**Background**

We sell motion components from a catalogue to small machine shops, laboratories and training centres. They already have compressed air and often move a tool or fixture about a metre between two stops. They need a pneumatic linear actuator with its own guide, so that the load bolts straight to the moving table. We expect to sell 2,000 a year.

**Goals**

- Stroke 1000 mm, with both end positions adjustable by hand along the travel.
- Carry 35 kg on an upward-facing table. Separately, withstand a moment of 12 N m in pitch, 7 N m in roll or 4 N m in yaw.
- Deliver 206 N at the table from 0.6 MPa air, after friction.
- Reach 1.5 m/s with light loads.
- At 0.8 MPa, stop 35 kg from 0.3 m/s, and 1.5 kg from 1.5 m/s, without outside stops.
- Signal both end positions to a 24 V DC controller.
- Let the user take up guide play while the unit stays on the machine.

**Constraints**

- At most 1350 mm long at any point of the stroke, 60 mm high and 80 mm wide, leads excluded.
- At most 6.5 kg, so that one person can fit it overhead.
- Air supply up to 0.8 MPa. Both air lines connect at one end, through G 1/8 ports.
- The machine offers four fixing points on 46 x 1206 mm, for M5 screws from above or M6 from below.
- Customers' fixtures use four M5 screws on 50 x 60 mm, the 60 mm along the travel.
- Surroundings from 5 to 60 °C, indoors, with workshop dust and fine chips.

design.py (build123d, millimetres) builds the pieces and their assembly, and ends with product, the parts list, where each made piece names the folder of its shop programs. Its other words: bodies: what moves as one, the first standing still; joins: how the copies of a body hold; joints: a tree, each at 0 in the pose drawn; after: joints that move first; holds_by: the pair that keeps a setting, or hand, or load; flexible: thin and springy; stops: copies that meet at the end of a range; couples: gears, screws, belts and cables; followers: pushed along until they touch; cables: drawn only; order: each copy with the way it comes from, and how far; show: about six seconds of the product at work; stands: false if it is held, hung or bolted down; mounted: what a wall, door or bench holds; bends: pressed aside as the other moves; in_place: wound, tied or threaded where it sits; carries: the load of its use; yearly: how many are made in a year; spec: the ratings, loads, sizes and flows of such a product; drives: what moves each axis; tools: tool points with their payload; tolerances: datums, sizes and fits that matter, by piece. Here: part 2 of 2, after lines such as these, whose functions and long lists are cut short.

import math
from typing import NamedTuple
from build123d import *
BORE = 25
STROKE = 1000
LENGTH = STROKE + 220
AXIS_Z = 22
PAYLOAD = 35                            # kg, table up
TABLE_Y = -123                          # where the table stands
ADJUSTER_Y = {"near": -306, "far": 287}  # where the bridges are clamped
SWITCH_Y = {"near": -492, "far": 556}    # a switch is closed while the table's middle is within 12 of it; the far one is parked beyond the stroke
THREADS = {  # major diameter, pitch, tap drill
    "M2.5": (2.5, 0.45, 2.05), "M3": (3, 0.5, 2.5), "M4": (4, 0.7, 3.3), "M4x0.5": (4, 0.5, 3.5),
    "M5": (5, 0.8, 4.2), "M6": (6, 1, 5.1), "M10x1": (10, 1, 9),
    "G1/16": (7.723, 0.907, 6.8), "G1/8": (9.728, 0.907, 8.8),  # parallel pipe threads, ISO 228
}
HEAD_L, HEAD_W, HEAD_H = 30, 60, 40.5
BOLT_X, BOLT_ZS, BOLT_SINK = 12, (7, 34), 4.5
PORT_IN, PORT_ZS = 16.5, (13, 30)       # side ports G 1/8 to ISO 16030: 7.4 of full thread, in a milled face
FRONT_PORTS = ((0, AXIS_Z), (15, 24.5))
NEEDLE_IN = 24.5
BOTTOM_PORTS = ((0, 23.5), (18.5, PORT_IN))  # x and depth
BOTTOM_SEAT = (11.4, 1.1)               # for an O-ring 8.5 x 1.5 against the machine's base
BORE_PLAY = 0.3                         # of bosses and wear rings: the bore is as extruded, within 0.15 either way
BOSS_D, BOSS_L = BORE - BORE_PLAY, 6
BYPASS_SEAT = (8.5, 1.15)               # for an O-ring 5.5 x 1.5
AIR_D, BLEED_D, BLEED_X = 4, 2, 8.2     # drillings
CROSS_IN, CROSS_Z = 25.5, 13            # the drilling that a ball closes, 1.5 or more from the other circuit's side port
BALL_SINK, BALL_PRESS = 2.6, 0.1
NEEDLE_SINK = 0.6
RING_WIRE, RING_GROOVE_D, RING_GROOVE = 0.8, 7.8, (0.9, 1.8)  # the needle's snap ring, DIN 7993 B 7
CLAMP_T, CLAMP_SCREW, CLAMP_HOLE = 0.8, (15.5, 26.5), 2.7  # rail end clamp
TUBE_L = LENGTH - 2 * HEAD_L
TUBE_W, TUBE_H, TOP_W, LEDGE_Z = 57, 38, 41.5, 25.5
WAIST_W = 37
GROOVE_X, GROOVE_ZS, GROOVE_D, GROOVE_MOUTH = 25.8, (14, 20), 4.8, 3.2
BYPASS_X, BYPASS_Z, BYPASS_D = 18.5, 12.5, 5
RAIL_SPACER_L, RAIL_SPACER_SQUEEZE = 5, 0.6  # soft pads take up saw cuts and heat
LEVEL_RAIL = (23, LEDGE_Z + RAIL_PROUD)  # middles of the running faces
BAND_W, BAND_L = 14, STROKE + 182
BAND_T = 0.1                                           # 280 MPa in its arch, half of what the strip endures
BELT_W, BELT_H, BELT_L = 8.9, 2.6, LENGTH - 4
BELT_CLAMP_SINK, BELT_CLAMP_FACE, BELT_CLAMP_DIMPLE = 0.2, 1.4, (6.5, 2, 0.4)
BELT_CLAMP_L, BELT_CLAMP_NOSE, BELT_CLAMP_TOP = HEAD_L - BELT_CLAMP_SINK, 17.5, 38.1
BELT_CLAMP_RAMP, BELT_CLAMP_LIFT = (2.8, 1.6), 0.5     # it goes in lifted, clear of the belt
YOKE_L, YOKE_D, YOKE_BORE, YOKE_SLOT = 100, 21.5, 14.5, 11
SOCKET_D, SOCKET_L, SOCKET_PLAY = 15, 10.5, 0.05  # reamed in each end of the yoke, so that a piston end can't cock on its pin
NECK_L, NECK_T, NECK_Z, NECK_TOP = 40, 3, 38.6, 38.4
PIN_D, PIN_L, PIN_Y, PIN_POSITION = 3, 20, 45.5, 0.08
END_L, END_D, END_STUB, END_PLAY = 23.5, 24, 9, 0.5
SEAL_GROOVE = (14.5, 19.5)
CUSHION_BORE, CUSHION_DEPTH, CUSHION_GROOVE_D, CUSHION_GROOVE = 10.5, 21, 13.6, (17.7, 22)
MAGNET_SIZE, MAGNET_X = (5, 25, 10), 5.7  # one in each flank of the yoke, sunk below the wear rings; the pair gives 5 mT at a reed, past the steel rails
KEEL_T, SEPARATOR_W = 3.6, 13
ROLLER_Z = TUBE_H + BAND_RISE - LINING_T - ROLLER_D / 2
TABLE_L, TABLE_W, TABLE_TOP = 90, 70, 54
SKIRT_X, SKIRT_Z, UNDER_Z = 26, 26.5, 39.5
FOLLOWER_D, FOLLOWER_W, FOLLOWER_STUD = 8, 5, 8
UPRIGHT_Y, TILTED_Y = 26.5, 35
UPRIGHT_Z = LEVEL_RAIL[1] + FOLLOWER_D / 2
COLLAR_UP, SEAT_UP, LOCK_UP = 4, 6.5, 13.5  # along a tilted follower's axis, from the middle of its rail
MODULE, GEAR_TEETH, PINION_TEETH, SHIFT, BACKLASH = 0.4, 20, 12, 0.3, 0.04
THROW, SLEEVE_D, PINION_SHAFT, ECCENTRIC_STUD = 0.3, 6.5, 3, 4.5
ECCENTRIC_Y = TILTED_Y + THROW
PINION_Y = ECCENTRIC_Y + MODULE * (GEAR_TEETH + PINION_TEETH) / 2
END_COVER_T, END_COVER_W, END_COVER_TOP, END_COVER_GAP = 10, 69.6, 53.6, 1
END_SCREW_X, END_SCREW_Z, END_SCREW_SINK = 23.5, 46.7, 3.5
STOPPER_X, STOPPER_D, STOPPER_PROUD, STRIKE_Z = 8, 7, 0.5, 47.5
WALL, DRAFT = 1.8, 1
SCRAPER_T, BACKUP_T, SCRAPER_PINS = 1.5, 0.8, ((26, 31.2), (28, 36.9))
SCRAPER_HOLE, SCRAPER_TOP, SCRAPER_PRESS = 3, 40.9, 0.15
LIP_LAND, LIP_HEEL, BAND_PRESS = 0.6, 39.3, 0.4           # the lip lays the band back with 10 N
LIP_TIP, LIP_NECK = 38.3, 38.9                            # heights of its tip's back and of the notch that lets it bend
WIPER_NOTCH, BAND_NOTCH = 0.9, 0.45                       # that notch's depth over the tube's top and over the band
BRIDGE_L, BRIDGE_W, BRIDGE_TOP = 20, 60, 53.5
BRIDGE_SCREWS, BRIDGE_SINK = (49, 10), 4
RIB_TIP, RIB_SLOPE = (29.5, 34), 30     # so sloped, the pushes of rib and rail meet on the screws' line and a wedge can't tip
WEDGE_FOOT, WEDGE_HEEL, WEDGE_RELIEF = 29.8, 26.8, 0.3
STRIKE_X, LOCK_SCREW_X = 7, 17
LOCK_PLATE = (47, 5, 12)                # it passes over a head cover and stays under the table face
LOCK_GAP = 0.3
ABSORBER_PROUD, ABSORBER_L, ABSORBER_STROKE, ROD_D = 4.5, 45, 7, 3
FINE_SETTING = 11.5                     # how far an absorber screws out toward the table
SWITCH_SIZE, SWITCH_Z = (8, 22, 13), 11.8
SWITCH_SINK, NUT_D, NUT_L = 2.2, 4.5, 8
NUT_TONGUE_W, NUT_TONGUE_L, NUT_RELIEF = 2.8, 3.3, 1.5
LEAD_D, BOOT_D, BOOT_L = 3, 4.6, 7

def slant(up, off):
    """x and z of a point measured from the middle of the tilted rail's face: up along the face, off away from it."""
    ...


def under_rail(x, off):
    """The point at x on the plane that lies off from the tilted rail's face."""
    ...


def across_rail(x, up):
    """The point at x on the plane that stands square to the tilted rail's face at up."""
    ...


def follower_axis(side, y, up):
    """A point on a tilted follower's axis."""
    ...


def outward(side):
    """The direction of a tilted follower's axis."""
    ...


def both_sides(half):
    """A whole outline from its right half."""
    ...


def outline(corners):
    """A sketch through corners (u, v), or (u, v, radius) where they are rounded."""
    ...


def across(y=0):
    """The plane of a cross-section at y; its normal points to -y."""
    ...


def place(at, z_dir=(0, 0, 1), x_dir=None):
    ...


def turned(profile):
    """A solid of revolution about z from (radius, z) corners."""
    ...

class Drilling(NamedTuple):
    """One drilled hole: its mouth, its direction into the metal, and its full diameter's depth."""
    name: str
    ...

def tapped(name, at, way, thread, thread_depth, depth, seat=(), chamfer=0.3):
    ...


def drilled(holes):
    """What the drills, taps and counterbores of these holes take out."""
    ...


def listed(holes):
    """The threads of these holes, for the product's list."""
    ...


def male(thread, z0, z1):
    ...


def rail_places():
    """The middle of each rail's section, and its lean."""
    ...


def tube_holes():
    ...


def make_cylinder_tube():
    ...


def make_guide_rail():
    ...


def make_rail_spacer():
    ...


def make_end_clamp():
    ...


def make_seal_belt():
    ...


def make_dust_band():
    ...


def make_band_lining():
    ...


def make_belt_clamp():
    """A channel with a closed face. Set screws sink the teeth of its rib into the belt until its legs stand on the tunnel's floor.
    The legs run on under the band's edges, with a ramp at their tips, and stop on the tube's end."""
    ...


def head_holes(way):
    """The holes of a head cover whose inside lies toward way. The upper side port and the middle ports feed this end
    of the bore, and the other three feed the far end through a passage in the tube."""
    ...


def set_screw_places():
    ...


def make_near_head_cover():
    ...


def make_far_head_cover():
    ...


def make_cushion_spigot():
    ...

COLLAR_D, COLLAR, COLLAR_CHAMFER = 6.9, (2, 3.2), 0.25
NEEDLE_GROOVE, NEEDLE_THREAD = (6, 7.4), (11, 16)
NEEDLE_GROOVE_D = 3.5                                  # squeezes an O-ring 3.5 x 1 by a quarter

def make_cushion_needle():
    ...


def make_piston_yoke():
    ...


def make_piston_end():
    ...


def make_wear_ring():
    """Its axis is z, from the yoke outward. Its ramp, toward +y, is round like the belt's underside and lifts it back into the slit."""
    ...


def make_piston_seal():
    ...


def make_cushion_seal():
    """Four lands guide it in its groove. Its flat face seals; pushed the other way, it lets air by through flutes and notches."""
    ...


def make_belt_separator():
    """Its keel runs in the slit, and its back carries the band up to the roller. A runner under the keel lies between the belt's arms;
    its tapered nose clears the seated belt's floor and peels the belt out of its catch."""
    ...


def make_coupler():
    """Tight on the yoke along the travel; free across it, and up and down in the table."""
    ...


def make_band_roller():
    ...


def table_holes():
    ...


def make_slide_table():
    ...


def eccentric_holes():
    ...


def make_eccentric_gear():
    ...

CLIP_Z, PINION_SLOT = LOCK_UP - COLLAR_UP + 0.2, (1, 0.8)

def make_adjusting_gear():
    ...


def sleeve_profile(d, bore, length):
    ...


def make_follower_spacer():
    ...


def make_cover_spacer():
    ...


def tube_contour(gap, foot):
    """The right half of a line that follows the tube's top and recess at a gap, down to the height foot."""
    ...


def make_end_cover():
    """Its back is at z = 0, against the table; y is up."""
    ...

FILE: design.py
def scraper_outline():
    """Its edge is drawn into all four rails."""
    half = END_COVER_W / 2 - WALL - 0.3
    x, low = TOP_W / 2 + 0.3, LEVEL_RAIL[1] - SCRAPER_PRESS
    nose, knee = slant(-3.2, -SCRAPER_PRESS), across_rail(WAIST_W / 2 + 1.2, -3.2)
    return both_sides([(x, LIP_HEEL), under_rail(x, -SCRAPER_PRESS), (*nose, 0.5), knee, (knee[0], low),
                       (LEVEL_RAIL[0] + 3, low), (LEVEL_RAIL[0] + 4, SKIRT_Z), (half, SKIRT_Z, 0.5), (half, SCRAPER_TOP, 0.5)])


def lip_section(edge, notch):
    """The scraper's middle, as (height, z): its root fills the groove between table and end cover, and a springy lip slopes down to its wiping edge."""
    return outline([(SCRAPER_TOP, -BACKUP_T), (SCRAPER_TOP, SCRAPER_T), (LIP_HEEL, SCRAPER_T), (LIP_NECK, SCRAPER_T - notch, 0.2), (LIP_TIP, SCRAPER_T),
                    (edge, SCRAPER_T), (edge, SCRAPER_T - LIP_LAND), (LIP_HEEL, -BACKUP_T)])


def make_scraper():
    """Its lip is drawn into the tube's top, and deeper into the band, whose beads it pushes back into their grooves."""
    with BuildPart() as part:
        with BuildSketch():
            add(outline(scraper_outline()))
            with Locations(*[(side * x, z) for side in (1, -1) for x, z in SCRAPER_PINS]):
                Circle(SCRAPER_HOLE / 2, mode=Mode.SUBTRACT)
        extrude(amount=SCRAPER_T)
        extrude(Plane.YZ * lip_section(TUBE_H - SCRAPER_PRESS, WIPER_NOTCH), TOP_W / 2 + 0.3, both=True)
        extrude(Plane.YZ * lip_section(TUBE_H + BAND_T - BAND_PRESS, BAND_NOTCH), BAND_W / 2, both=True)
    return part.part


def backup_outline():
    half = END_COVER_W / 2 - WALL - 0.3
    corner, heel, nose, low = tube_contour(END_COVER_GAP, SKIRT_Z + 0.5)
    return [(corner[0], SCRAPER_TOP - 0.1, 0.5), (*heel, 0.5), (*nose, 0.8), (*low, 0.5), (half, low[1], 0.5), (half, SCRAPER_TOP - 0.1, 0.5)]


def make_backup_plate():
    with BuildPart() as part:
        with BuildSketch():
            add(outline(backup_outline()))
            with Locations(*SCRAPER_PINS):
                Circle(SCRAPER_HOLE / 2, mode=Mode.SUBTRACT)
        extrude(amount=BACKUP_T)
    return part.part


def stopper_profile():
    """It stands proud of the end cover, so that a blow goes to the table through steel."""
    r, face = STOPPER_D / 2, END_COVER_T + STOPPER_PROUD
    return [(0, 0), (r + 0.3, 0), (r + 0.5, 0.2), (r + 0.5, 0.9), (r + 0.3, 1.1), (r, 1.1), (r, face - 0.4), (r - 0.4, face), (0, face)]


def make_stopper():
    return turned(stopper_profile())


# ================================================================ stroke adjusters
BAND_ROOM = (BAND_W + 2, 0.5)


def under_rib(x, off=0):
    """The point at x on the slope of a bridge's rib, or off below it."""
    return x, RIB_TIP[1] + (RIB_TIP[0] - x) * math.tan(math.radians(RIB_SLOPE)) - off


RIB_ROOT = RIB_TIP[0] - (TUBE_H - RIB_TIP[1]) / math.tan(math.radians(RIB_SLOPE))


def bridge_section():
    half = BRIDGE_W / 2
    return outline(both_sides([(BAND_ROOM[0] / 2, TUBE_H + BAND_ROOM[1]), (BAND_ROOM[0] / 2, TUBE_H), (RIB_ROOT, TUBE_H), RIB_TIP,
                               (half, RIB_TIP[1]), (half, BRIDGE_TOP - 0.5), (half - 0.5, BRIDGE_TOP)]))


def strike_holes(y, depth):
    """One takes the absorber, whose nose ends the stroke."""
    return [tapped("absorber or stop bolt", (side * STRIKE_X, y, STRIKE_Z), (0, 1, 0), "M10x1", depth + 2, depth + 3.5, chamfer=0) for side in (1, -1)]


def bridge_holes():
    """The bridge's face toward the table is at +y."""
    holes = [Drilling("wedge screw", (side * BRIDGE_SCREWS[0] / 2, way * BRIDGE_SCREWS[1] / 2, BRIDGE_TOP), (0, 0, -1), 4.5, BRIDGE_TOP - RIB_TIP[1] - 1, seat=(8, BRIDGE_SINK))
             for side in (1, -1) for way in (1, -1)]
    holes += [tapped("lock screw", (side * LOCK_SCREW_X, -BRIDGE_L / 2, STRIKE_Z), (0, 1, 0), "M5", BRIDGE_L + 1.6, BRIDGE_L + 3) for side in (1, -1)]
    return holes + strike_holes(-BRIDGE_L / 2, BRIDGE_L)


def make_adjuster_bridge():
    with BuildPart() as part:
        extrude(across() * bridge_section(), BRIDGE_L / 2, both=True)
        add(drilled(bridge_holes()), mode=Mode.SUBTRACT)
    return part.part


def wedge_section():
    """Its nose lies under the tilted rail, and its heel under the bridge's rib; inboard of the heel it stands clear."""
    half, inner, top = BRIDGE_W / 2, TOP_W / 2 + 0.5, TUBE_H - 0.7
    nose, ridge = slant(-3.4, 0), RIB_ROOT + (TUBE_H - top - WEDGE_RELIEF) / math.tan(math.radians(RIB_SLOPE))
    return outline([(nose[0] + nose[1] - WEDGE_FOOT, WEDGE_FOOT, 0.5), (half, WEDGE_FOOT, 0.5), (*under_rib(half), 0.4), under_rib(WEDGE_HEEL),
                    under_rib(WEDGE_HEEL - 0.5, WEDGE_RELIEF), (ridge, top), (inner, top, 0.4), under_rail(inner, 0), (*nose, 0.5)])


def wedge_holes():
    height = TUBE_H - WEDGE_FOOT
    return [tapped("wedge screw", (BRIDGE_SCREWS[0] / 2, way * BRIDGE_SCREWS[1] / 2, WEDGE_FOOT), (0, 0, 1), "M4", height + 1, height + 2.5) for way in (1, -1)]


def make_wedge_clamp():
    with BuildPart() as part:
        extrude(across() * wedge_section(), BRIDGE_L / 2, both=True)
        add(drilled(wedge_holes()), mode=Mode.SUBTRACT)
    return part.part


def lock_plate_holes():
    t = LOCK_PLATE[1]
    return strike_holes(0, t) + [Drilling("lock screw", (side * LOCK_SCREW_X, 0, STRIKE_Z), (0, 1, 0), 5.5, t + 0.5) for side in (1, -1)]


def make_lock_plate():
    with BuildPart() as part:
        with Locations((0, 0, STRIKE_Z)):
            Box(*LOCK_PLATE, align=(Align.CENTER, Align.MIN, Align.CENTER))
        add(drilled(lock_plate_holes()), mode=Mode.SUBTRACT)
    return part.part


def switch_nut_holes():
    mouth, way = (NUT_TONGUE_L, 0, NUT_L / 2), (-1, 0, 0)
    return [Drilling("relief", mouth, way, 3.2, NUT_RELIEF), tapped("switch screw", mouth, way, "M2.5", NUT_D + 2.5, NUT_D + 3.5, chamfer=0)]


def switch_nut_section():
    """Its tongue keeps it from rolling in the groove, and reaches out into the switch's back."""
    with BuildSketch() as sketch:
        Circle(NUT_D / 2)
        RectangleRounded(NUT_TONGUE_L, NUT_TONGUE_W, 0.4, align=(Align.MIN, Align.CENTER))
    return sketch.sketch


def make_switch_nut():
    with BuildPart() as part:
        extrude(switch_nut_section(), NUT_L)
        add(drilled(switch_nut_holes()), mode=Mode.SUBTRACT)
    return part.part


# ================================================================ bought parts
def socket_screw(profile, key, top, depth):
    with BuildPart() as part:
        add(turned(profile))
        with BuildSketch(Plane.XY.offset(top)):
            RegularPolygon(key / 2, 6, major_radius=False)
        extrude(amount=-depth, mode=Mode.SUBTRACT)
    return part.part


def shank(d, length):
    return [(d / 2, 0), (d / 2, 0.12 * d - length), (0.38 * d, -length), (0, -length)]


def make_cap_screw(d, length):  # ISO 4762
    head, key = {4: (7, 3), 5: (8.5, 4)}[d]
    return socket_screw([(0, d), (0.45 * head, d), (head / 2, 0.9 * d), (head / 2, 0), *shank(d, length)], key, d, 0.55 * d)


def make_button_screw(d, length):  # ISO 7380
    head, high, key = {2.5: (4.7, 1.4, 1.5), 4: (7.6, 2.2, 2.5)}[d]
    return socket_screw([(0, high), (0.22 * head, high), (0.45 * head, 0.45 * high, 0.5 * d), (head / 2, 0.1 * high), (head / 2, 0), *shank(d, length)], key, high, 0.6 * high)


def make_set_screw(d, length, key):  # ISO 4026, and the plugs of DIN 906
    return socket_screw([(0, 0), *shank(d, length)], key, 0, min(0.45 * length, 5))


def make_o_ring(bore, cord):
    with BuildPart() as part:
        Torus((bore + cord) / 2, cord / 2)
    return part.part


def make_ball():
    with BuildPart() as part:
        Sphere(AIR_D / 2)
    return part.part


def make_pin():  # ISO 2338
    r = PIN_D / 2
    return turned([(0, 0), (r - 0.3, 0), (r, 0.3), (r, PIN_L - 0.3), (r - 0.3, PIN_L), (0, PIN_L)])


def make_spring_pin():  # ISO 8752, as it sits in its hole
    r, bore = PIN_D / 2, PIN_D / 2 - 0.6
    with BuildPart() as part:
        add(turned([(bore, 0), (r - 0.2, 0), (r, 0.5), (r, PIN_L - 0.5), (r - 0.2, PIN_L), (bore, PIN_L)]))
        Box(PIN_D, 0.2, PIN_L, align=(Align.MIN, Align.CENTER, Align.MIN), mode=Mode.SUBTRACT)
    return part.part


def make_magnet():
    with BuildPart() as part:
        Box(*MAGNET_SIZE, align=(Align.MIN, Align.CENTER, Align.CENTER))
    return part.part


def make_snap_ring():  # DIN 7993 B, as it sits in its groove
    with BuildPart() as part:
        Torus((RING_GROOVE_D - RING_WIRE) / 2, RING_WIRE / 2, major_angle=310)
    return part.part


def make_lock_washer():  # ISO 7092
    return turned(sleeve_profile(8, 4.3, 0.5))


def make_e_clip():  # DIN 6799
    with BuildPart() as part:
        with BuildSketch():
            Circle(4.5 / 2)
            Circle(1.9 / 2, mode=Mode.SUBTRACT)
            Rectangle(3, 1.6, align=(Align.MIN, Align.CENTER), mode=Mode.SUBTRACT)
        extrude(amount=0.5)
    return part.part


def make_follower_stud(length):
    """Miniature cam follower, M4: its collar bears at z = 0, and the stud points to -z.
    The socket in its tip lets a straight key draw it in from outside the table, through its own hole."""
    back, front = 1, 1 + FOLLOWER_W
    with BuildPart() as part:
        add(socket_screw([(0, front + 1), (3, front + 1), (3, front + 0.03), (2.5, front + 0.03), (2.5, back - 0.03), (3, back - 0.03), (3, 0), *shank(4, length)], 2.5, front + 1, 2))
        with BuildSketch(Plane.XY.offset(-length)):
            RegularPolygon(1, 6, major_radius=False)
        extrude(amount=2, mode=Mode.SUBTRACT)
    return part.part


def make_follower_ring():
    r, back, front = FOLLOWER_D / 2, 1, 1 + FOLLOWER_W
    return turned([(2.53, back), (r - 0.2, back), (r, back + 0.2), (r, front - 0.2), (r - 0.2, front), (2.53, front)])


def make_absorber_body():
    """Its nose is at z = 0, and its rod points to +z."""
    r, rod, room = THREADS["M10x1"][0] / 2, ROD_D / 2 + 0.03, 6.5 + ABSORBER_STROKE
    with BuildPart() as part:
        add(turned([(rod, 0), (r - 1, 0), (r - 0.7, -0.3), (r - 0.7, -2), (r, -2.7), (r, 5 - ABSORBER_L), (r - 0.6, 4.4 - ABSORBER_L), (r - 0.6, 0.5 - ABSORBER_L),
                    (r - 1.1, -ABSORBER_L), (0, -ABSORBER_L), (0, -room), (3, -room), (3, -4), (rod, -4)]))
        with BuildSketch(Plane.XY.offset(-ABSORBER_L)):
            RegularPolygon(2, 6, major_radius=False)
        extrude(amount=3, mode=Mode.SUBTRACT)
    return part.part


def make_absorber_rod():
    r = ROD_D / 2
    return turned([(0, ABSORBER_STROKE), (r - 0.2, ABSORBER_STROKE), (r, ABSORBER_STROKE - 0.2), (r, -4), (2.95, -4), (2.95, -6), (0, -6)])


LAMP, LAMP_X, SWITCH_BEVEL = (4, 4.5, 1), TUBE_W / 2 + 4.2, 1.6
LEAD_X, LEAD_Z = TUBE_W / 2 + 4.5, 17


def make_reed_switch():
    """In the tube's coordinates: its rib lies in the upper groove, and its screw goes into the lower one."""
    (t, length, high), x0 = SWITCH_SIZE, TUBE_W / 2
    top, rib = SWITCH_Z + high, GROOVE_MOUTH / 2 - 0.15
    section = [(x0, SWITCH_Z), (x0 + t, SWITCH_Z, 0.5), (x0 + t, top, SWITCH_BEVEL), (x0, top),
               (x0, GROOVE_ZS[1] + rib), (x0 - 1, GROOVE_ZS[1] + rib), (x0 - 1, GROOVE_ZS[1] - rib), (x0, GROOVE_ZS[1] - rib)]
    with BuildPart() as part:
        extrude(across() * outline(section), length / 2, both=True)
        with Locations(place((x0 + t, 0, GROOVE_ZS[0]), (1, 0, 0))):
            CounterBoreHole(2.7 / 2, 5.4 / 2, SWITCH_SINK)
        with Locations((x0, 0, GROOVE_ZS[0])):  # takes the nut's tongue
            Box(2 * 1.2, NUT_L + 0.6, NUT_TONGUE_W + 0.2, mode=Mode.SUBTRACT)
        with Locations((LAMP_X, 0, top)):
            Box(*LAMP, align=(Align.CENTER, Align.CENTER, Align.MAX), mode=Mode.SUBTRACT)
    return part.part


def make_switch_lamp():
    with BuildPart() as part:
        with Locations((LAMP_X, 0, SWITCH_Z + SWITCH_SIZE[2] - LAMP[2])):
            Box(LAMP[0], LAMP[1], LAMP[2] + 0.3, align=(Align.CENTER, Align.CENTER, Align.MIN))
    return part.part


def make_switch_boot():
    """The lead's strain relief."""
    return turned([(LEAD_D / 2, 0), (BOOT_D / 2, 0), (LEAD_D / 2 + 0.4, BOOT_L), (LEAD_D / 2, BOOT_L)])


MARKER_D, MARKER_L, PLUG_L = 9.5, 34, 32


def make_lead_marker():
    r, bore, half = MARKER_D / 2, LEAD_D / 2 + 0.05, MARKER_L / 2
    return turned([(bore, -half), (r - 1.5, -half), (r, 4 - half), (r, half - 4), (r - 1.5, half), (bore, half)])


def make_lead_plug():  # M8, three poles, IEC 61076-2-104
    r = MARKER_D / 2
    with BuildPart() as part:
        add(turned([(0, 0), (2.5, 0), (r - 0.5, 8), (r - 0.5, 20), (r, 20), (r, 26), (4, 26), (4, PLUG_L), (2.8, PLUG_L), (2.8, 26), (0, 26)]))
        with Locations((0, 0, 26)):
            with PolarLocations(1.7, 3, angular_range=270):
                Cylinder(0.5, 5, align=(Align.CENTER, Align.CENTER, Align.MIN))
    return part.part


# ================================================================ where things go
ENDS = (1, -1)      # the way from the near and from the far head cover into the tube
SIDES = (1, -1)


def on_head(way, x, depth, z, z_dir, x_dir=None):
    return place((x, way * (depth - LENGTH / 2), z), z_dir, x_dir)


def facing(way, y, z=0):
    """A piece that is drawn toward +y, turned to face way."""
    return Location((0, y, z), (0, 0, 0 if way > 0 else 180))


def on_piston(way, y):
    """A round piece on the bore's axis, its +y up."""
    return place((0, TABLE_Y + way * y, AXIS_Z), (0, way, 0), (-way, 0, 0))


def on_table_end(way, out=0):
    """x across, y up from the floor, z outward from the table's end."""
    return place((0, TABLE_Y + way * (TABLE_L / 2 + out), 0), (0, way, 0), (-way, 0, 0))


def on_follower_axis(side, way, y, up, sense=1):
    return place(follower_axis(side, TABLE_Y + way * y, up), Vector(outward(side)) * sense, (0, way, 0))


def lying(x, z, lean, y=0):
    return Location((x, y, z), (0, -lean, 0))


def flipped(t):
    """Turns a flat piece over, for the other side."""
    return Location((0, 0, t), (0, 180, 0))


UPRIGHTS = [place((side * SKIRT_X, TABLE_Y + way * UPRIGHT_Y, UPRIGHT_Z), (-side, 0, 0)) for side in SIDES for way in ENDS]
FIXED_TILTED = [on_follower_axis(-1, way, TILTED_Y, COLLAR_UP, -1) for way in ENDS]
SET_TILTED = [on_follower_axis(1, way, TILTED_Y, COLLAR_UP, -1) for way in ENDS]
ADJUSTERS = [facing(1, ADJUSTER_Y["near"]), facing(-1, ADJUSTER_Y["far"])]
LOCK_FACE = -BRIDGE_L / 2 - LOCK_GAP - LOCK_PLATE[1]
NUT_X = GROOVE_X + (math.sqrt(GROOVE_D ** 2 - GROOVE_MOUTH ** 2) - math.sqrt(NUT_D ** 2 - GROOVE_MOUTH ** 2)) / 2   # drawn against the groove's lips
ABSORBER_AT = place((STRIKE_X, BRIDGE_L / 2 + ABSORBER_PROUD, STRIKE_Z), (0, 1, 0))

FLOOR_Z = MARKER_D / 2
MARKERS = [((73, -592, FLOOR_Z), Vector(1, -5, 0).normalized()), ((191, -468, FLOOR_Z), Vector(6, -5, 0).normalized())]
PLUGS = [((80, -650, FLOOR_Z), Vector(0, -1, 0)), ((240, -525, FLOOR_Z), Vector(1, -2, 0).normalized())]
LEAD_OUT = {end: y - SWITCH_SIZE[1] / 2 for end, y in SWITCH_Y.items()}
RING_SINK = RING_GROOVE[0] + RING_WIRE / 2
LEAD_LEAVES = -374
BACK = (0, -1, 0)
LEADS = [
    [((LEAD_X, LEAD_OUT["near"], LEAD_Z), BACK), ((LEAD_X, LEAD_OUT["near"] - BOOT_L, LEAD_Z), BACK), ((39, -528, 9), (1, -2, -0.6)), ((63, -560, FLOOR_Z), (2, -3, 0))],
    [((LEAD_X, LEAD_OUT["far"], LEAD_Z), BACK), ((LEAD_X, LEAD_OUT["far"] - BOOT_L, LEAD_Z), BACK),
     ((LEAD_X - 1, LEAD_OUT["far"] - 23, GROOVE_ZS[1]), (-0.3, -1, 0)), ((GROOVE_X, LEAD_OUT["far"] - 47, GROOVE_ZS[1]), BACK),
     ((GROOVE_X, LEAD_LEAVES + 8, GROOVE_ZS[1]), BACK), ((37, LEAD_LEAVES - 6, GROOVE_ZS[1]), (1, -0.25, 0)), ((71, -387, 9), (1, -0.3, -0.25)),
     ((138, -430, FLOOR_Z), (5, -4, 0))],
]
ON_SWITCH = {"near": 2, "far": 4}   # so many points of a lead go with its switch
for route, (sleeve, along), (end, into) in zip(LEADS, MARKERS, PLUGS):
    route += [(Vector(sleeve) + along * sense * MARKER_L / 2, along) for sense in (-1, 1)] + [(end, into)]

if __name__ == "__main__":
    rail, rail_spacer, end_clamp, belt_clamp = make_guide_rail(), make_rail_spacer(), make_end_clamp(), make_belt_clamp()
    spigot, needle, ball, spring_pin, magnet = make_cushion_spigot(), make_cushion_needle(), make_ball(), make_spring_pin(), make_magnet()
    piston_end, wear_ring, separator = make_piston_end(), make_wear_ring(), make_belt_separator()
    piston_seal, cushion_seal = make_piston_seal(), make_cushion_seal()
    stud, short_stud, ring = make_follower_stud(FOLLOWER_STUD), make_follower_stud(ECCENTRIC_STUD), make_follower_ring()
    eccentric, pinion, follower_spacer, washer, clip = make_eccentric_gear(), make_adjusting_gear(), make_follower_spacer(), make_lock_washer(), make_e_clip()
    end_cover, scraper, backup, stopper, cover_spacer = make_end_cover(), make_scraper(), make_backup_plate(), make_stopper(), make_cover_spacer()
    bridge, wedge, lock_plate = make_adjuster_bridge(), make_wedge_clamp(), make_lock_plate()
    absorber, rod = make_absorber_body(), make_absorber_rod()
    switch, lamp, switch_nut, marker, plug = make_reed_switch(), make_switch_lamp(), make_switch_nut(), make_lead_marker(), make_lead_plug()
    tube_gasket, bypass_gasket, needle_ring = make_o_ring(21, 2), make_o_ring(5.5, 1.5), make_o_ring(NEEDLE_GROOVE_D, 1)
    snap_ring, boot = make_snap_ring(), make_switch_boot()
    cover_bolt, wedge_screw, plate_screw = make_cap_screw(4, 35), make_cap_screw(4, 20), make_cap_screw(5, 16)
    end_screw, lock_screw, clamp_screw, switch_screw = make_button_screw(4, 12), make_button_screw(4, 5), make_button_screw(2.5, 6), make_button_screw(2.5, 10)
    set_screw, front_plug = make_set_screw(3, 3, 1.5), make_set_screw(THREADS["G1/16"][0], 6, 4)
    side_plug, bottom_plug = make_set_screw(THREADS["G1/8"][0], 6, 5), make_set_screw(5, 5, 2.5)
    left, up = (-1, 0, 0), (0, 0, 1)

    assembly = Compound(children=[
        Location() * make_cylinder_tube(),  # Cylinder tube-1
        *[lying(*where) * rail for where in rail_places()],  # Guide rail
        *[lying(*where, -way * (TUBE_L - RAIL_SPACER_L) / 2) * rail_spacer for way in ENDS for where in rail_places()],  # Rail spacer
        *[on_head(way, 0, HEAD_L, 0, (0, -way, 0), (way, 0, 0)) * turn * end_clamp for way in ENDS for turn in (Location(), flipped(CLAMP_T))],  # End clamp
        *[on_head(way, way * side * CLAMP_SCREW[0], HEAD_L - CLAMP_T, CLAMP_SCREW[1], (0, -way, 0)) * clamp_screw for way in ENDS for side in SIDES],  # End clamp screw
        Location() * make_seal_belt(),  # Seal belt-1
        Location() * make_dust_band(),  # Dust band-1
        Location() * make_band_lining(),  # Band lining-1

        Location((0, -LENGTH / 2, 0)) * make_near_head_cover(),  # Near head cover-1
        Location((0, LENGTH / 2, 0)) * make_far_head_cover(),  # Far head cover-1
        *[on_head(way, side * BOLT_X, BOLT_SINK, z, (0, -way, 0)) * cover_bolt for way in ENDS for side in SIDES for z in BOLT_ZS],  # Cover bolt
        *[on_head(way, 0, HEAD_L + BOSS_L / 2, AXIS_Z, (0, way, 0)) * tube_gasket for way in ENDS],  # Tube gasket
        *[on_head(way, side * BYPASS_X, HEAD_L - BYPASS_SEAT[1] / 2, BYPASS_Z, (0, way, 0)) * bypass_gasket for way in ENDS for side in SIDES],  # Bypass gasket

        *[on_head(way, 0, HEAD_L + BOSS_L, AXIS_Z, (0, way, 0)) * spigot for way in ENDS],  # Cushion spigot
        *[on_head(way, HEAD_W / 2 - NEEDLE_SINK, NEEDLE_IN, AXIS_Z, left, (0, 1, 1)) * needle for way in ENDS],  # Cushion needle
        *[on_head(way, HEAD_W / 2 - NEEDLE_SINK - sum(NEEDLE_GROOVE) / 2, NEEDLE_IN, AXIS_Z, left) * needle_ring for way in ENDS],  # Needle O-ring
        *[on_head(way, HEAD_W / 2 - RING_SINK, NEEDLE_IN, AXIS_Z, left) * snap_ring for way in ENDS],  # Needle snap ring
        *[on_head(way, -way * (HEAD_W / 2 - BALL_SINK), CROSS_IN, CROSS_Z, up) * ball for way in ENDS],  # Sealing ball
        *[on_head(way, x, 0.5, z, (0, -way, 0)) * front_plug for way in ENDS for x, z in FRONT_PORTS],  # Front port plug
        *[on_head(way, x, depth, BOTTOM_SEAT[1] + 0.2, (0, 0, -1)) * bottom_plug for way in ENDS for x, depth in BOTTOM_PORTS],  # Bottom port plug
        *[on_head(-1, HEAD_W / 2 - 0.2, PORT_IN, z, (1, 0, 0)) * side_plug for z in PORT_ZS],  # Side port plug
        *[facing(way, -way * (LENGTH / 2 - BELT_CLAMP_SINK)) * belt_clamp for way in ENDS],  # Belt clamp
        *[on_head(way, x, depth, (TUBE_H + BAND_T if x else BELT_CLAMP_TOP) + 3, up) * set_screw for way in ENDS for x, depth in set_screw_places()],  # Set screw

        Location((0, TABLE_Y, 0)) * make_piston_yoke(),  # Piston yoke-1
        *[facing(way, TABLE_Y) * separator for way in ENDS],  # Belt separator
        *[on_piston(way, YOKE_L / 2) * piston_end for way in ENDS],  # Piston end
        *[place((-PIN_L / 2, TABLE_Y + way * PIN_Y, AXIS_Z), (1, 0, 0)) * spring_pin for way in ENDS],  # Piston pin
        *[on_piston(way, YOKE_L / 2) * wear_ring for way in ENDS],  # Wear ring
        *[Location((side * MAGNET_X, TABLE_Y, AXIS_Z), (0, 90 - 90 * side, 0)) * magnet for side in SIDES],  # Magnet
        *[on_piston(way, YOKE_L / 2 + SEAL_GROOVE[0]) * piston_seal for way in ENDS],  # Piston seal
        *[on_piston(way, YOKE_L / 2 + CUSHION_GROOVE[0]) * cushion_seal for way in ENDS],  # Cushion seal
        Location((0, TABLE_Y, 0)) * make_coupler(),  # Coupler-1
        place((-PIN_L / 2, TABLE_Y, ROLLER_Z), (1, 0, 0)) * make_pin(),  # Roller shaft-1
        place((0, TABLE_Y, ROLLER_Z), (1, 0, 0)) * make_band_roller(),  # Band roller-1

        Location((0, TABLE_Y, 0)) * make_slide_table(),  # Slide table-1
        *[where * stud for where in UPRIGHTS + FIXED_TILTED],  # Cam follower stud
        *[where * ring for where in UPRIGHTS + FIXED_TILTED],  # Cam follower ring
        *[where * short_stud for where in SET_TILTED],  # Preload follower stud
        *[where * ring for where in SET_TILTED],  # Preload follower ring
        *[on_follower_axis(-1, way, TILTED_Y, COLLAR_UP) * follower_spacer for way in ENDS],  # Follower spacer
        *[on_follower_axis(1, way, ECCENTRIC_Y, COLLAR_UP) * eccentric for way in ENDS],  # Eccentric gear
        *[on_follower_axis(1, way, PINION_Y, COLLAR_UP) * Rot(0, 0, 180 / PINION_TEETH) * pinion for way in ENDS],  # Adjusting gear
        *[on_follower_axis(1, way, PINION_Y, COLLAR_UP + CLIP_Z) * clip for way in ENDS],  # Retaining ring
        *[on_follower_axis(1, way, TILTED_Y, LOCK_UP) * washer for way in ENDS],  # Lock washer
        *[on_follower_axis(1, way, TILTED_Y, LOCK_UP + 0.5) * lock_screw for way in ENDS],  # Locking screw
        *[on_table_end(way) * end_cover for way in ENDS],  # End cover
        *[on_table_end(way, BACKUP_T) * scraper for way in ENDS],  # Scraper
        *[on_table_end(way) * turn * backup for way in ENDS for turn in (Location(), flipped(BACKUP_T))],  # Backup plate
        *[on_table_end(way) * Pos(side * STOPPER_X, STRIKE_Z) * stopper for way in ENDS for side in SIDES],  # Stopper
        *[on_table_end(way) * Pos(side * END_SCREW_X, END_SCREW_Z) * cover_spacer for way in ENDS for side in SIDES],  # Cover spacer
        *[on_table_end(way, END_COVER_T - END_SCREW_SINK) * Pos(side * END_SCREW_X, END_SCREW_Z) * end_screw for way in ENDS for side in SIDES],  # End cover screw

        *[where * bridge for where in ADJUSTERS],  # Adjuster bridge
        *[where * facing(side, 0) * wedge for where in ADJUSTERS for side in SIDES],  # Wedge clamp
        *[where * Pos(side * BRIDGE_SCREWS[0] / 2, way * BRIDGE_SCREWS[1] / 2, BRIDGE_TOP - BRIDGE_SINK) * wedge_screw for where in ADJUSTERS for side in SIDES for way in ENDS],  # Wedge screw
        *[where * Pos(0, LOCK_FACE, 0) * lock_plate for where in ADJUSTERS],  # Lock plate
        *[where * place((side * LOCK_SCREW_X, LOCK_FACE, STRIKE_Z), (0, -1, 0)) * plate_screw for where in ADJUSTERS for side in SIDES],  # Lock plate screw
        *[where * ABSORBER_AT * absorber for where in ADJUSTERS],  # Shock absorber
        *[where * ABSORBER_AT * rod for where in ADJUSTERS],  # Absorber rod

        *[Pos(0, y, 0) * switch for y in SWITCH_Y.values()],  # Reed switch
        *[Pos(0, y, 0) * lamp for y in SWITCH_Y.values()],  # Switch lamp
        *[place((LEAD_X, y, LEAD_Z), BACK) * boot for y in LEAD_OUT.values()],  # Switch boot
        *[place((NUT_X, y - NUT_L / 2, GROOVE_ZS[0]), (0, 1, 0), (1, 0, 0)) * switch_nut for y in SWITCH_Y.values()],  # Switch nut
        *[place((TUBE_W / 2 + SWITCH_SIZE[0] - SWITCH_SINK, y, GROOVE_ZS[0]), (1, 0, 0)) * switch_screw for y in SWITCH_Y.values()],  # Switch screw
        *[place(at, way) * marker for at, way in MARKERS],  # Lead marker
        *[place(at, way) * plug for at, way in PLUGS],  # Lead plug
    ])


# ================================================================ the product
def made(folder, material, finish, **more):
    return {"folder": folder, "material": material, "finish": finish, **more}


def copies(name, *numbers):
    return [f"{name}-{n}" for n in numbers]


def upto(name, count):
    return copies(name, *range(1, count + 1))


def put(names, way, travel):
    return {"put": [names] if isinstance(names, str) else names, "from": list(way), "travel": travel}


def group(name, *steps):
    return {"group": name, "steps": list(steps)}


def first(name):
    return {"put": [name]}


def pair(name, n):
    return copies(name, 2 * n - 1, 2 * n)


def piston_steps():
    steps = [first("Piston yoke-1"), *[put(f"Magnet-{n}", (side, 0, 0), 8) for n, side in enumerate(SIDES, 1)]]
    for n, way in enumerate(ENDS, 1):
        out, back = (0, way, 0), (0, -way, 0)
        steps += [{"put": [f"Belt separator-{n}"], "path": [[(NECK_T + KEEL_T) / 2 + 0.2, 0, 0], [0, way * 45, 0]]},
                  group(f"piston end {n}", first(f"Piston end-{n}"), put(f"Piston seal-{n}", out, 12), put(f"Cushion seal-{n}", out, 8), put(f"Wear ring-{n}", back, 25)),
                  put(f"@piston end {n}", out, 15), put(f"Piston pin-{n}", (1, 0, 0), 25)]
    return steps + [put("Coupler-1", (0, 0, 1), 10), group("roller", first("Roller shaft-1"), put("Band roller-1", (1, 0, 0), 15)), put("@roller", (0, 0, 1), 10)]


def table_steps():
    steps = [first("Slide table-1")]
    for n in (1, 2):
        inside = tuple(-v for v in outward(1))
        steps += [put(f"Adjusting gear-{n}", inside, 16), {"put": [f"Retaining ring-{n}"], "path": [[0, -ENDS[n - 1] * 3, 0], [10 * v for v in outward(1)]]},
                  put(f"Eccentric gear-{n}", inside, 14), put(f"Lock washer-{n}", outward(1), 12), put(f"Locking screw-{n}", outward(1), 12),
                  put([f"Preload follower stud-{n}", f"Preload follower ring-{n}"], inside, 12)]
        inside = tuple(-v for v in outward(-1))
        steps += [put(f"Follower spacer-{n}", inside, 12), put([f"Cam follower stud-{n + 4}", f"Cam follower ring-{n + 4}"], inside, 14)]
    return steps + [put([f"Cam follower stud-{n}", f"Cam follower ring-{n}"], (-1 if n < 3 else 1, 0, 0), 10) for n in (1, 2, 3, 4)]


def end_cover_steps(n, way):
    out, back = (0, way, 0), (0, -way, 0)
    return [group(f"end cover {n}", first(f"End cover-{n}"), put(pair("Stopper", n) + pair("Cover spacer", n), back, 12),
                  put(f"Scraper-{n}", back, 5), put(pair("Backup plate", n), back, 5)),
            put(f"@end cover {n}", out, LENGTH / 2 - way * TABLE_Y), put(pair("End cover screw", n), out, 15)]


def head_steps(n, way, name):
    inward, out = (0, way, 0), (0, -way, 0)
    four = lambda piece: copies(piece, *range(4 * n - 3, 4 * n + 1))
    return [put(pair("End clamp", n), out, 35), put(pair("End clamp screw", n), out, 35),
            group(f"head {n}", first(name), put(f"Cushion spigot-{n}", inward, 10), put(f"Sealing ball-{n}", (-way, 0, 0), 8),
                  put(pair("Front port plug", n), out, 10), put(pair("Bottom port plug", n), (0, 0, -1), 10), *[put(upto("Side port plug", 2), (1, 0, 0), 10)][:way < 0],
                  group(f"needle {n}", first(f"Cushion needle-{n}"), put(f"Needle O-ring-{n}", (-1, 0, 0), 22)), put(f"@needle {n}", (1, 0, 0), 26),
                  put(f"Needle snap ring-{n}", (1, 0, 0), 4), put(f"Tube gasket-{n}", inward, 27), put(pair("Bypass gasket", n), inward, 30)),
            put(f"@head {n}", out, 60), put(four("Cover bolt"), out, 42),
            {"put": [f"Belt clamp-{n}"], "path": [[0, 0, BELT_CLAMP_LIFT], [0, -way * 32, 0]]}, put(four("Set screw"), (0, 0, 1), 6)]


def adjuster_steps(n, way):
    back = (0, -way, 0)
    return [group(f"adjuster {n}", first(f"Adjuster bridge-{n}"), put(f"Lock plate-{n}", back, 8), put(pair("Lock plate screw", n), back, 18),
                  put([f"Shock absorber-{n}", f"Absorber rod-{n}"], back, 50)),
            put(f"Wedge clamp-{2 * n - 1}", (way, 0, 0), 16), put(f"Wedge clamp-{2 * n}", (-way, 0, 0), 16), put(f"@adjuster {n}", (0, 0, 1), 20),
            put(copies("Wedge screw", *range(4 * n - 3, 4 * n + 1)), (0, 0, 1), 26)]


def switch_steps(n):
    return [put([f"Reed switch-{n}", f"Switch lamp-{n}", f"Switch boot-{n}"], (1, 0, 0), 10), put(f"Switch screw-{n}", (1, 0, 0), 14),
            put([f"Lead marker-{n}", f"Lead plug-{n}"], (0, 0, 1), 15)]


def adjuster_copies(n):
    return [*[f"{name}-{n}" for name in ("Adjuster bridge", "Lock plate")], *copies("Wedge clamp", 2 * n - 1, 2 * n),
            *copies("Lock plate screw", 2 * n - 1, 2 * n), *copies("Wedge screw", *range(4 * n - 3, 4 * n + 1))]


ANODISED, HARD_ANODISED, RESIN = "#d4d0c4 anodised aluminium", "#a9abb0 anodised aluminium", "#ded6bc plastic"
# The followers' studs are threaded up to the collar, for no reamer reaches the skirts from inside. At 1.5 N m, with thread lock,
# the flanks centre a stud and its collar bears three times the roller's greatest moment before it lifts.
FOLLOWER, SHORT_FOLLOWER = [f"miniature cam follower 8 x 5, needle bearing, stud M4 x {length}, hexagon socket at each end" for length in (FOLLOWER_STUD, ECCENTRIC_STUD)]
ABSORBER = "hydraulic shock absorber M10 x 1, stroke 7 mm, 5.9 J, with fixed stop"
SWITCH = "reed switch with lamp, 2 wires, 24 V DC 40 mA"
RINGS = upto("Cam follower ring", 6) + upto("Preload follower ring", 2)
STUDS = upto("Cam follower stud", 6) + upto("Preload follower stud", 2)
RAILS = copies("Guide rail", 1, 1, 2, 2, 4, 4, 3, 3)   # the rail under each follower
FOLLOWERS = UPRIGHTS + FIXED_TILTED + SET_TILTED
TO_HEAD = {"near": -TUBE_L / 2 + BRIDGE_L / 2 - ADJUSTER_Y["near"], "far": TUBE_L / 2 - BRIDGE_L / 2 - ADJUSTER_Y["far"]}
REACH = TABLE_L / 2 + END_COVER_T + STOPPER_PROUD + ABSORBER_PROUD + BRIDGE_L / 2   # from the table's middle to a bridge's, when they meet
TO_STOP = {"near": ADJUSTER_Y["near"] + REACH - TABLE_Y, "far": ADJUSTER_Y["far"] - REACH - TABLE_Y}
TRAVEL = [-STROKE / 2 - TABLE_Y, STROKE / 2 - TABLE_Y]
BELT_GUIDES = ["Piston yoke-1", *[c for name in ("Belt separator", "Wear ring", "Piston seal") for c in upto(name, 2)]]
BAND_GUIDES = ["Band roller-1", *[c for name in ("Belt separator", "Scraper") for c in upto(name, 2)]]
SWITCH_END = (TUBE_L - SWITCH_SIZE[1]) / 2
SWITCH_RANGE = {"near": (-SWITCH_END, SWITCH_Y["far"] - SWITCH_SIZE[1]), "far": (SWITCH_Y["near"] + SWITCH_SIZE[1], SWITCH_END)}   # from a head cover to the other switch
COLLAR_STOP = RING_SINK + RING_WIRE / 2 * math.sqrt(2) - ((RING_GROOVE_D - RING_WIRE - COLLAR_D) / 2 + COLLAR_CHAMFER)   # how deep a needle's collar lies against its ring
NEEDLE_TURNS = [round(360 * (COLLAR_STOP - NEEDLE_SINK - COLLAR[0]) / THREADS["M4x0.5"][1]), 680]   # from the ring to shut, four turns
FAR_SIGNAL = -SWITCH_Y["near"] - SWITCH_Y["far"]   # slid so far, the far switch reports its end of the stroke
PISTON_AREA = math.pi * BORE ** 2 / 4

product = {
    "name": "Rodless pneumatic cylinder with cam follower guide, bore 25, stroke 1000",
    "yearly": 2000,
    "pieces": {
        "Cylinder tube": made("cylinder_tube", "aluminium 6063-T6", "#c9c4b2 anodised aluminium", threads=listed(tube_holes())),
        "Guide rail": made("guide_rail", "bearing steel 100Cr6", "steel"),
        "Rail spacer": made("rail_spacer", "TPE", "white plastic"),
        "End clamp": made("end_clamp", "stainless steel 304", "stainless steel"),
        "Seal belt": made("seal_belt", "TPU", "#e2d9b8 plastic", set=True),  # 55 Shore D: 8 bar lifts its middle by 0.1, and by 0.15 at 60 C
        "Dust band": made("dust_band", "stainless spring steel 301", "#9297a8 stainless steel", flexible=True, set=True),
        "Band lining": made("band_lining", "TPE", "black plastic", set=True),
        "Belt clamp": made("belt_clamp", "PBT-GF30", RESIN),
        "Near head cover": made("near_head_cover", "aluminium 6063-T6", ANODISED, threads=listed(head_holes(1))),
        "Far head cover": made("far_head_cover", "aluminium 6063-T6", ANODISED, threads=listed(head_holes(-1))),
        "Cushion spigot": made("cushion_spigot", "brass C360", "brass"),
        "Cushion needle": made("cushion_needle", "free-cutting steel 11SMnPb30", "nickel", threads=male("M4x0.5", NEEDLE_THREAD[0] - 1, NEEDLE_THREAD[1])),
        "Piston yoke": made("piston_yoke", "aluminium 6063-T6", "aluminium"),
        "Piston end": made("piston_end", "aluminium 6061-T6", ANODISED),
        "Wear ring": made("wear_ring", "acetal (POM)", "white plastic"),
        "Piston seal": made("piston_seal", "rubber NBR", "black rubber"),
        "Cushion seal": made("cushion_seal", "rubber NBR", "black rubber"),
        "Belt separator": made("belt_separator", "acetal (POM)", "white plastic"),
        "Coupler": made("coupler", "free-cutting steel 11SMnPb30", "blackened steel"),
        "Band roller": made("band_roller", "acetal (POM)", "white plastic"),
        "Slide table": made("slide_table", "aluminium 6061-T6", HARD_ANODISED, threads=listed(table_holes())),
        "Eccentric gear": made("eccentric_gear", "steel C45", "blackened steel", threads=listed(eccentric_holes())),
        "Adjusting gear": made("adjusting_gear", "steel C45", "blackened steel"),
        "Follower spacer": made("follower_spacer", "free-cutting steel 11SMnPb30", "blackened steel"),
        "End cover": made("end_cover", "PBT-GF30", RESIN),
        "Scraper": made("scraper", "rubber NBR", "black rubber"),
        "Backup plate": made("backup_plate", "stainless steel 304", "stainless steel"),
        "Stopper": made("stopper", "bolt steel 23MnB4", "nickel"),
        "Cover spacer": made("cover_spacer", "stainless steel 304", "stainless steel"),
        "Adjuster bridge": made("adjuster_bridge", "aluminium 6061-T6", "#bdbfbd anodised aluminium", threads=listed(bridge_holes())),
        "Wedge clamp": made("wedge_clamp", "aluminium 6061-T6", "#bdbfbd anodised aluminium", threads=listed(wedge_holes())),
        "Lock plate": made("lock_plate", "alloy steel 42CrMo4", "nickel", threads=listed(lock_plate_holes())),
        "Switch nut": made("switch_nut", "aluminium 6061-T6", "aluminium", threads=listed(switch_nut_holes())),
        "Cam follower stud": {"bought": FOLLOWER, "material": "steel", "finish": "steel", "grams": 2, "threads": male("M4", 0, -FOLLOWER_STUD)},
        "Cam follower ring": {"bought": FOLLOWER, "material": "steel", "finish": "steel", "grams": 1.2},
        "Preload follower stud": {"bought": SHORT_FOLLOWER, "material": "steel", "finish": "steel", "grams": 1.6, "threads": male("M4", 0, -ECCENTRIC_STUD)},
        "Preload follower ring": {"bought": SHORT_FOLLOWER, "material": "steel", "finish": "steel", "grams": 1.2},
        "Shock absorber": {"bought": ABSORBER, "material": "steel", "finish": "nickel", "grams": 23, "threads": male("M10x1", -2, 4.4 - ABSORBER_L)},
        "Absorber rod": {"bought": ABSORBER, "material": "steel", "finish": "chrome", "grams": 1},
        "Reed switch": {"bought": SWITCH, "material": "PBT", "finish": "black plastic", "grams": 5},
        "Switch lamp": {"bought": SWITCH, "material": "PC", "finish": "#8c1c20 plastic", "grams": 0.1},
        "Switch boot": {"bought": SWITCH, "material": "PVC", "finish": "#cfc4a8 plastic", "grams": 0.1},
        "Lead marker": {"bought": "cable marker sleeve for 3 mm lead", "material": "PVC", "finish": "white plastic", "grams": 1},
        "Lead plug": {"bought": "M8 plug, 3 poles, keyed, 60 V 3 A", "material": "TPU", "finish": "grey plastic", "grams": 5},
        "Front port plug": {"bought": "hexagon socket pipe plug 1/16, with thread sealant", "material": "steel", "finish": "nickel", "grams": 1.6, "threads": male("G1/16", 0, -6)},
        "Side port plug": {"bought": "hexagon socket pipe plug 1/8, with thread sealant", "material": "steel", "finish": "nickel", "grams": 2.7, "threads": male("G1/8", 0, -6)},
        "Bottom port plug": {"bought": "set screw ISO 4026, M5 x 5, with thread sealant", "material": "steel", "finish": "nickel", "grams": 0.5, "threads": male("M5", 0, -5)},
        "Sealing ball": {"bought": "BALL 4"},
        "Tube gasket": {"bought": "ORING 21x2"},
        "Bypass gasket": {"bought": "ORING 5.5x1.5"},
        "Needle O-ring": {"bought": "ORING 3.5x1"},
        "Needle snap ring": {"bought": "round wire snap ring for bores, DIN 7993 B 7", "material": "spring steel", "finish": "steel", "grams": 0.07, "flexible": True},
        "Magnet": {"bought": "neodymium block magnet N42, 25 x 10 x 5, poles on its ends", "material": "neodymium", "finish": "nickel", "grams": 9.4},  # both with north toward the far end
        "Piston pin": {"bought": "slotted spring pin ISO 8752, 3 x 20", "material": "steel", "finish": "blackened steel", "grams": 0.7},
        "Roller shaft": {"bought": "ISO2338 3x20"},
        "Retaining ring": {"bought": "DIN6799 1.9"},
        "Lock washer": {"bought": "small washer ISO 7092, 4.3 x 8 x 0.5", "material": "steel", "finish": "nickel", "grams": 0.14},
        "Cover bolt": {"bought": "ISO4762 M4x35", "finish": "nickel"},  # 3 N m
        "Wedge screw": {"bought": "ISO4762 M4x20", "finish": "nickel"},  # class 12.9, 4 N m; a bridge then slips at 2.3 kN, or 1.5 kN if all is greasy, and an absorber's peak is 1.3 kN
        "Lock plate screw": {"bought": "ISO4762 M5x16", "finish": "nickel"},  # 0.4 N m, thread lock; the plate springs across its gap and jams the absorber's thread
        "End cover screw": {"bought": "ISO7380 M4x12", "finish": "nickel"},  # 0.7 N m, thread lock
        "Locking screw": {"bought": "ISO7380 M4x5", "finish": "nickel"},  # 2.4 N m
        "End clamp screw": {"bought": "ISO7380 M2.5x6", "finish": "nickel"},
        "Switch screw": {"bought": "ISO7380 M2.5x10", "finish": "nickel"},
        "Set screw": {"bought": "ISO4026 M3x3", "finish": "blackened steel"},  # 0.1 N m, thread lock
    },
    "bodies": {
        "frame": ["Cylinder tube-1"],
        "carriage": ["Slide table-1", "Piston yoke-1", "Coupler-1", "Roller shaft-1", *STUDS,
                     *[c for name in ("Belt separator", "Piston end", "Piston pin", "Wear ring", "Piston seal", "Cushion seal", "Follower spacer", "Eccentric gear",
                                      "Adjusting gear", "Retaining ring", "Lock washer", "Locking screw", "End cover", "Scraper", "Magnet") for c in upto(name, 2)],
                     *[c for name in ("Backup plate", "Stopper", "Cover spacer", "End cover screw") for c in upto(name, 4)]],
        **{f"follower {k + 1}": [ring] for k, ring in enumerate(RINGS)},
        "band roller": ["Band roller-1"],
        "near adjuster": adjuster_copies(1),
        "far adjuster": adjuster_copies(2),
        "near needle": ["Cushion needle-1", "Needle O-ring-1"],
        "far needle": ["Cushion needle-2", "Needle O-ring-2"],
        "near absorber body": ["Shock absorber-1"],
        "far absorber body": ["Shock absorber-2"],
        "near rod": ["Absorber rod-1"],
        "far rod": ["Absorber rod-2"],
        **{f"{end} switch": [f"{name}-{n}" for name in ("Reed switch", "Switch lamp", "Switch boot", "Switch nut", "Switch screw")] for n, end in enumerate(SWITCH_Y, 1)},
    },
    "joins": [
        ["Band lining-1", "Dust band-1", "glue"],
        *[[magnet, "Piston yoke-1", "glue"] for magnet in upto("Magnet", 2)],
        *[[f"{name}-{n}", head, "press"] for n, head in ((1, "Near head cover-1"), (2, "Far head cover-1")) for name in ("Cushion spigot", "Sealing ball")],
        *[[f"Piston pin-{n}", part, "press"] for n in (1, 2) for part in ("Piston yoke-1", f"Piston end-{n}")],
    ],
    "joints": [
        {"name": "stroke", "type": "slide", "on": "frame", "moves": "carriage", "at": [0, TABLE_Y, AXIS_Z], "axis": [0, 1, 0], "range": TRAVEL,
         "after": {"near adjuster": TO_HEAD["near"], "far adjuster": TO_HEAD["far"]}},
        {"name": "near adjuster", "type": "slide", "on": "frame", "moves": "near adjuster", "at": [0, ADJUSTER_Y["near"], TUBE_H], "axis": [0, 1, 0],
         "range": [TO_HEAD["near"], -TO_STOP["near"]], "holds_by": ["Wedge clamp-1", "Guide rail-3"]},
        {"name": "far adjuster", "type": "slide", "on": "frame", "moves": "far adjuster", "at": [0, ADJUSTER_Y["far"], TUBE_H], "axis": [0, 1, 0],
         "range": [-TO_STOP["far"], TO_HEAD["far"]], "holds_by": ["Wedge clamp-4", "Guide rail-3"]},
        *[{"name": f"{end} fine setting", "type": "screw", "on": f"{end} adjuster", "moves": f"{end} absorber body", "at": list((where * ABSORBER_AT).position),
           "axis": [0, way, 0], "pitch": THREADS["M10x1"][1], "range": [0, 360 * FINE_SETTING / THREADS["M10x1"][1]], "holds_by": [f"Lock plate-{n}", f"Shock absorber-{n}"]}
          for n, (end, way, where) in enumerate(zip(("near", "far"), ENDS, ADJUSTERS), 1)],
        *[{"name": f"{end} switch", "type": "slide", "on": "frame", "moves": f"{end} switch", "at": [GROOVE_X, y, GROOVE_ZS[0]], "axis": [0, 1, 0],
           "range": [limit - y for limit in SWITCH_RANGE[end]], "holds_by": [f"Switch nut-{n}", "Cylinder tube-1"]} for n, (end, y) in enumerate(SWITCH_Y.items(), 1)],
        *[{"name": f"{end} absorber", "type": "slide", "on": f"{end} absorber body", "moves": f"{end} rod", "at": list((where * ABSORBER_AT).position),
           "axis": [0, -way, 0], "range": [0, ABSORBER_STROKE]} for end, way, where in zip(("near", "far"), ENDS, ADJUSTERS)],
        *[{"name": f"{end} needle", "type": "screw", "on": "frame", "moves": f"{end} needle", "at": [HEAD_W / 2, way * (NEEDLE_IN - LENGTH / 2), AXIS_Z],
           "axis": [-1, 0, 0], "pitch": THREADS["M4x0.5"][1], "range": NEEDLE_TURNS, "holds_by": [f"Needle O-ring-{n}", f"{end.title()} head cover-1"]}
          for n, (end, way) in enumerate(zip(("near", "far"), ENDS), 1)],
        *[{"name": f"follower {k + 1}", "type": "hinge", "on": "carriage", "moves": f"follower {k + 1}", "at": list((where * Pos(0, 0, 1 + FOLLOWER_W / 2)).position),
           "axis": list(where.z_axis.direction)} for k, where in enumerate(FOLLOWERS)],
        {"name": "band roller", "type": "hinge", "on": "carriage", "moves": "band roller", "at": [0, TABLE_Y, ROLLER_Z], "axis": [1, 0, 0]},
    ],
    "stops": [
        {"joint": "stroke", "at": TRAVEL[0], "between": ["Stopper-3", "Shock absorber-1"]},
        {"joint": "stroke", "at": TRAVEL[1], "between": ["Stopper-1", "Shock absorber-2"]},
        {"joint": "near adjuster", "at": TO_HEAD["near"], "between": ["Adjuster bridge-1", "Near head cover-1"]},
        {"joint": "far adjuster", "at": TO_HEAD["far"], "between": ["Adjuster bridge-2", "Far head cover-1"]},
        *[{"joint": f"{end} needle", "at": at, "between": [f"Cushion needle-{n}", other]} for n, end in enumerate(("near", "far"), 1)
          for at, other in zip(NEEDLE_TURNS, (f"Needle snap ring-{n}", f"{end.title()} head cover-1"))],
    ],
    "couples": [*[{"follows": f"follower {k + 1}", "drive": "stroke", "between": [ring, rail], "friction": True} for k, (ring, rail) in enumerate(zip(RINGS, RAILS))],
                {"follows": "band roller", "drive": "stroke", "between": ["Band roller-1", "Band lining-1"], "friction": True}],
    "followers": [{"joint": "near absorber", "between": ["Absorber rod-1", "Stopper-3"], "toward": -1},
                  {"joint": "far absorber", "between": ["Absorber rod-2", "Stopper-1"], "toward": -1}],
    "bends": [*[["Seal belt-1", part] for part in BELT_GUIDES], *[[strip, part] for strip in ("Dust band-1", "Band lining-1") for part in BAND_GUIDES]],
    # Air is the only power: 295 N at 0.6 MPa and 393 N at 0.8 MPa, before friction. Full load and full speed don't go together:
    # at 0.8 MPa the thrust takes 2.75 of an absorber's 5.9 J, and the rest stops 35 kg from 0.4 m/s, 5.5 kg from 1 m/s or 2 kg from 1.5 m/s.
    "drives": [{"joint": "stroke", "by": ["Cylinder tube-1", "Piston end-1"], "rated": round(0.6 * PISTON_AREA), "peak": round(0.8 * PISTON_AREA), "speed": 1500}],
    "tools": [{"on": "Slide table-1", "at": [0, TABLE_Y, TABLE_TOP], "payload_kg": PAYLOAD}],
    # Electrics: one rail, 24 V DC at 40 mA, from the machine's controller. Each reed switch lies in series with one of its inputs,
    # by a two-core lead of 0.2 mm2 that ends in an M8 plug. There is no motor, brake or board; the machine's dump valve is the stop.
    "cables": [{"d": LEAD_D, "finish": finish, "through": [[f"{end} switch" if k < ON_SWITCH[end] else "frame", list(at), list(Vector(way).normalized())] for k, (at, way) in enumerate(route)]}
               for end, finish, route in zip(SWITCH_Y, ("#cfc4a8 rubber", "#85806f rubber"), LEADS)],
    "order": [
        first("Cylinder tube-1"), put(upto("Guide rail", 4), (0, -1, 0), TUBE_L),
        put(copies("Rail spacer", 1, 2, 3, 4), (0, -1, 0), 8), put(copies("Rail spacer", 5, 6, 7, 8), (0, 1, 0), 8),
        put("Switch nut-1", (0, -1, 0), TUBE_L / 2 + SWITCH_Y["near"] + NUT_L), put("Switch nut-2", (0, 1, 0), TUBE_L / 2 - SWITCH_Y["far"] + NUT_L),
        group("piston", *piston_steps(), {"put": ["Seal belt-1"], "in_place": "threaded"}),
        group("carriage", *table_steps(), put("@piston", (0, 0, -1), 30)),
        put("@carriage", (0, -1, 0), (TUBE_L + BELT_L) / 2),  # a rod draws the belt through the bore ahead of it; one stroke each way then seats the belt
        group("band", first("Dust band-1"), put("Band lining-1", (0, 0, -1), 15)),
        put("@band", (0, -1, 0), BAND_L),  # its tip runs up a separator, over the roller and down the table's ramp
        *end_cover_steps(1, 1), *end_cover_steps(2, -1),
        *head_steps(1, 1, "Near head cover-1"), *head_steps(2, -1, "Far head cover-1"),
        *adjuster_steps(1, 1), *adjuster_steps(2, -1),
        *switch_steps(1), *switch_steps(2),
    ],
    "show": [{"move": {"stroke": TO_STOP["far"]}, "seconds": 0.8}, {"move": {"stroke": TO_STOP["near"]}, "seconds": 0.9},
             {"move": {"near adjuster": TO_HEAD["near"], "far adjuster": TO_HEAD["far"], "far switch": FAR_SIGNAL}, "seconds": 1},
             {"move": {"stroke": TRAVEL[0]}, "seconds": 0.7}, {"move": {"stroke": TRAVEL[1]}, "seconds": 1.4}, {"move": {"stroke": 0}, "seconds": 1},
             {"move": {"near adjuster": 0, "far adjuster": 0, "far switch": 0}, "seconds": 0.8}],
    # The bore is gauged after slitting and anodising; at its limits the bosses still enter, and gaskets and lips are still squeezed.
    # The holes for a piston pin are jigged from the socket and from the stub, so that they meet within the pin's spring.
    "tolerances": {"Cylinder tube": {"features": [{"at": [0, 0, AXIS_Z - BORE / 2], "size": [-BORE_PLAY / 2, BORE_PLAY / 2]}]},
                   "Piston yoke": {"features": [feature for way in ENDS for feature in (
                       {"at": [0, way * PIN_Y, AXIS_Z - SOCKET_D / 2], "size": "H7"},
                       {"at": [(SOCKET_D + YOKE_D) / 4, way * PIN_Y, AXIS_Z], "d": PIN_D, "position": PIN_POSITION})]},
                   "Piston end": {"features": [{"at": [0, (SOCKET_D - SOCKET_PLAY) / 2, -END_STUB / 2], "size": "h8"},
                                               {"at": [0, 0, PIN_Y - YOKE_L / 2], "d": PIN_D, "position": PIN_POSITION}]}},
    "stands": False,
    "mounted": ["Near head cover-1", "Far head cover-1"],
    "carries": [{"on": ["Slide table-1"], "newtons": round(PAYLOAD * 9.81)}],
    "spec": {
        "grams": 5500,
        "size": [None, None, TABLE_TOP],
        "mates": [["Near head cover-1", "G1/8"], ["Near head cover-1", "M6"], ["Far head cover-1", "M6"], ["Slide table-1", "M5"]],
        "volts": 24,
        "celsius": [5, 60],
        "work": [{"drive": "stroke", "by": "fluid", "out": "stroke", "travel": STROKE, "newtons": round(0.7 * 0.6 * PISTON_AREA), "rated": round(0.6 * PISTON_AREA)}],
        "loads": [{"in": "Cylinder tube-1", "bar": 8}],
        "flows": [{"of": "air", "bar": 8, "in": [HEAD_W / 2 - 2, PORT_IN - LENGTH / 2, z], "out": [0, way * (60 - LENGTH / 2), AXIS_Z], "bore": 3}
                  for z, way in zip(PORT_ZS[::-1], ENDS)],
    },
}
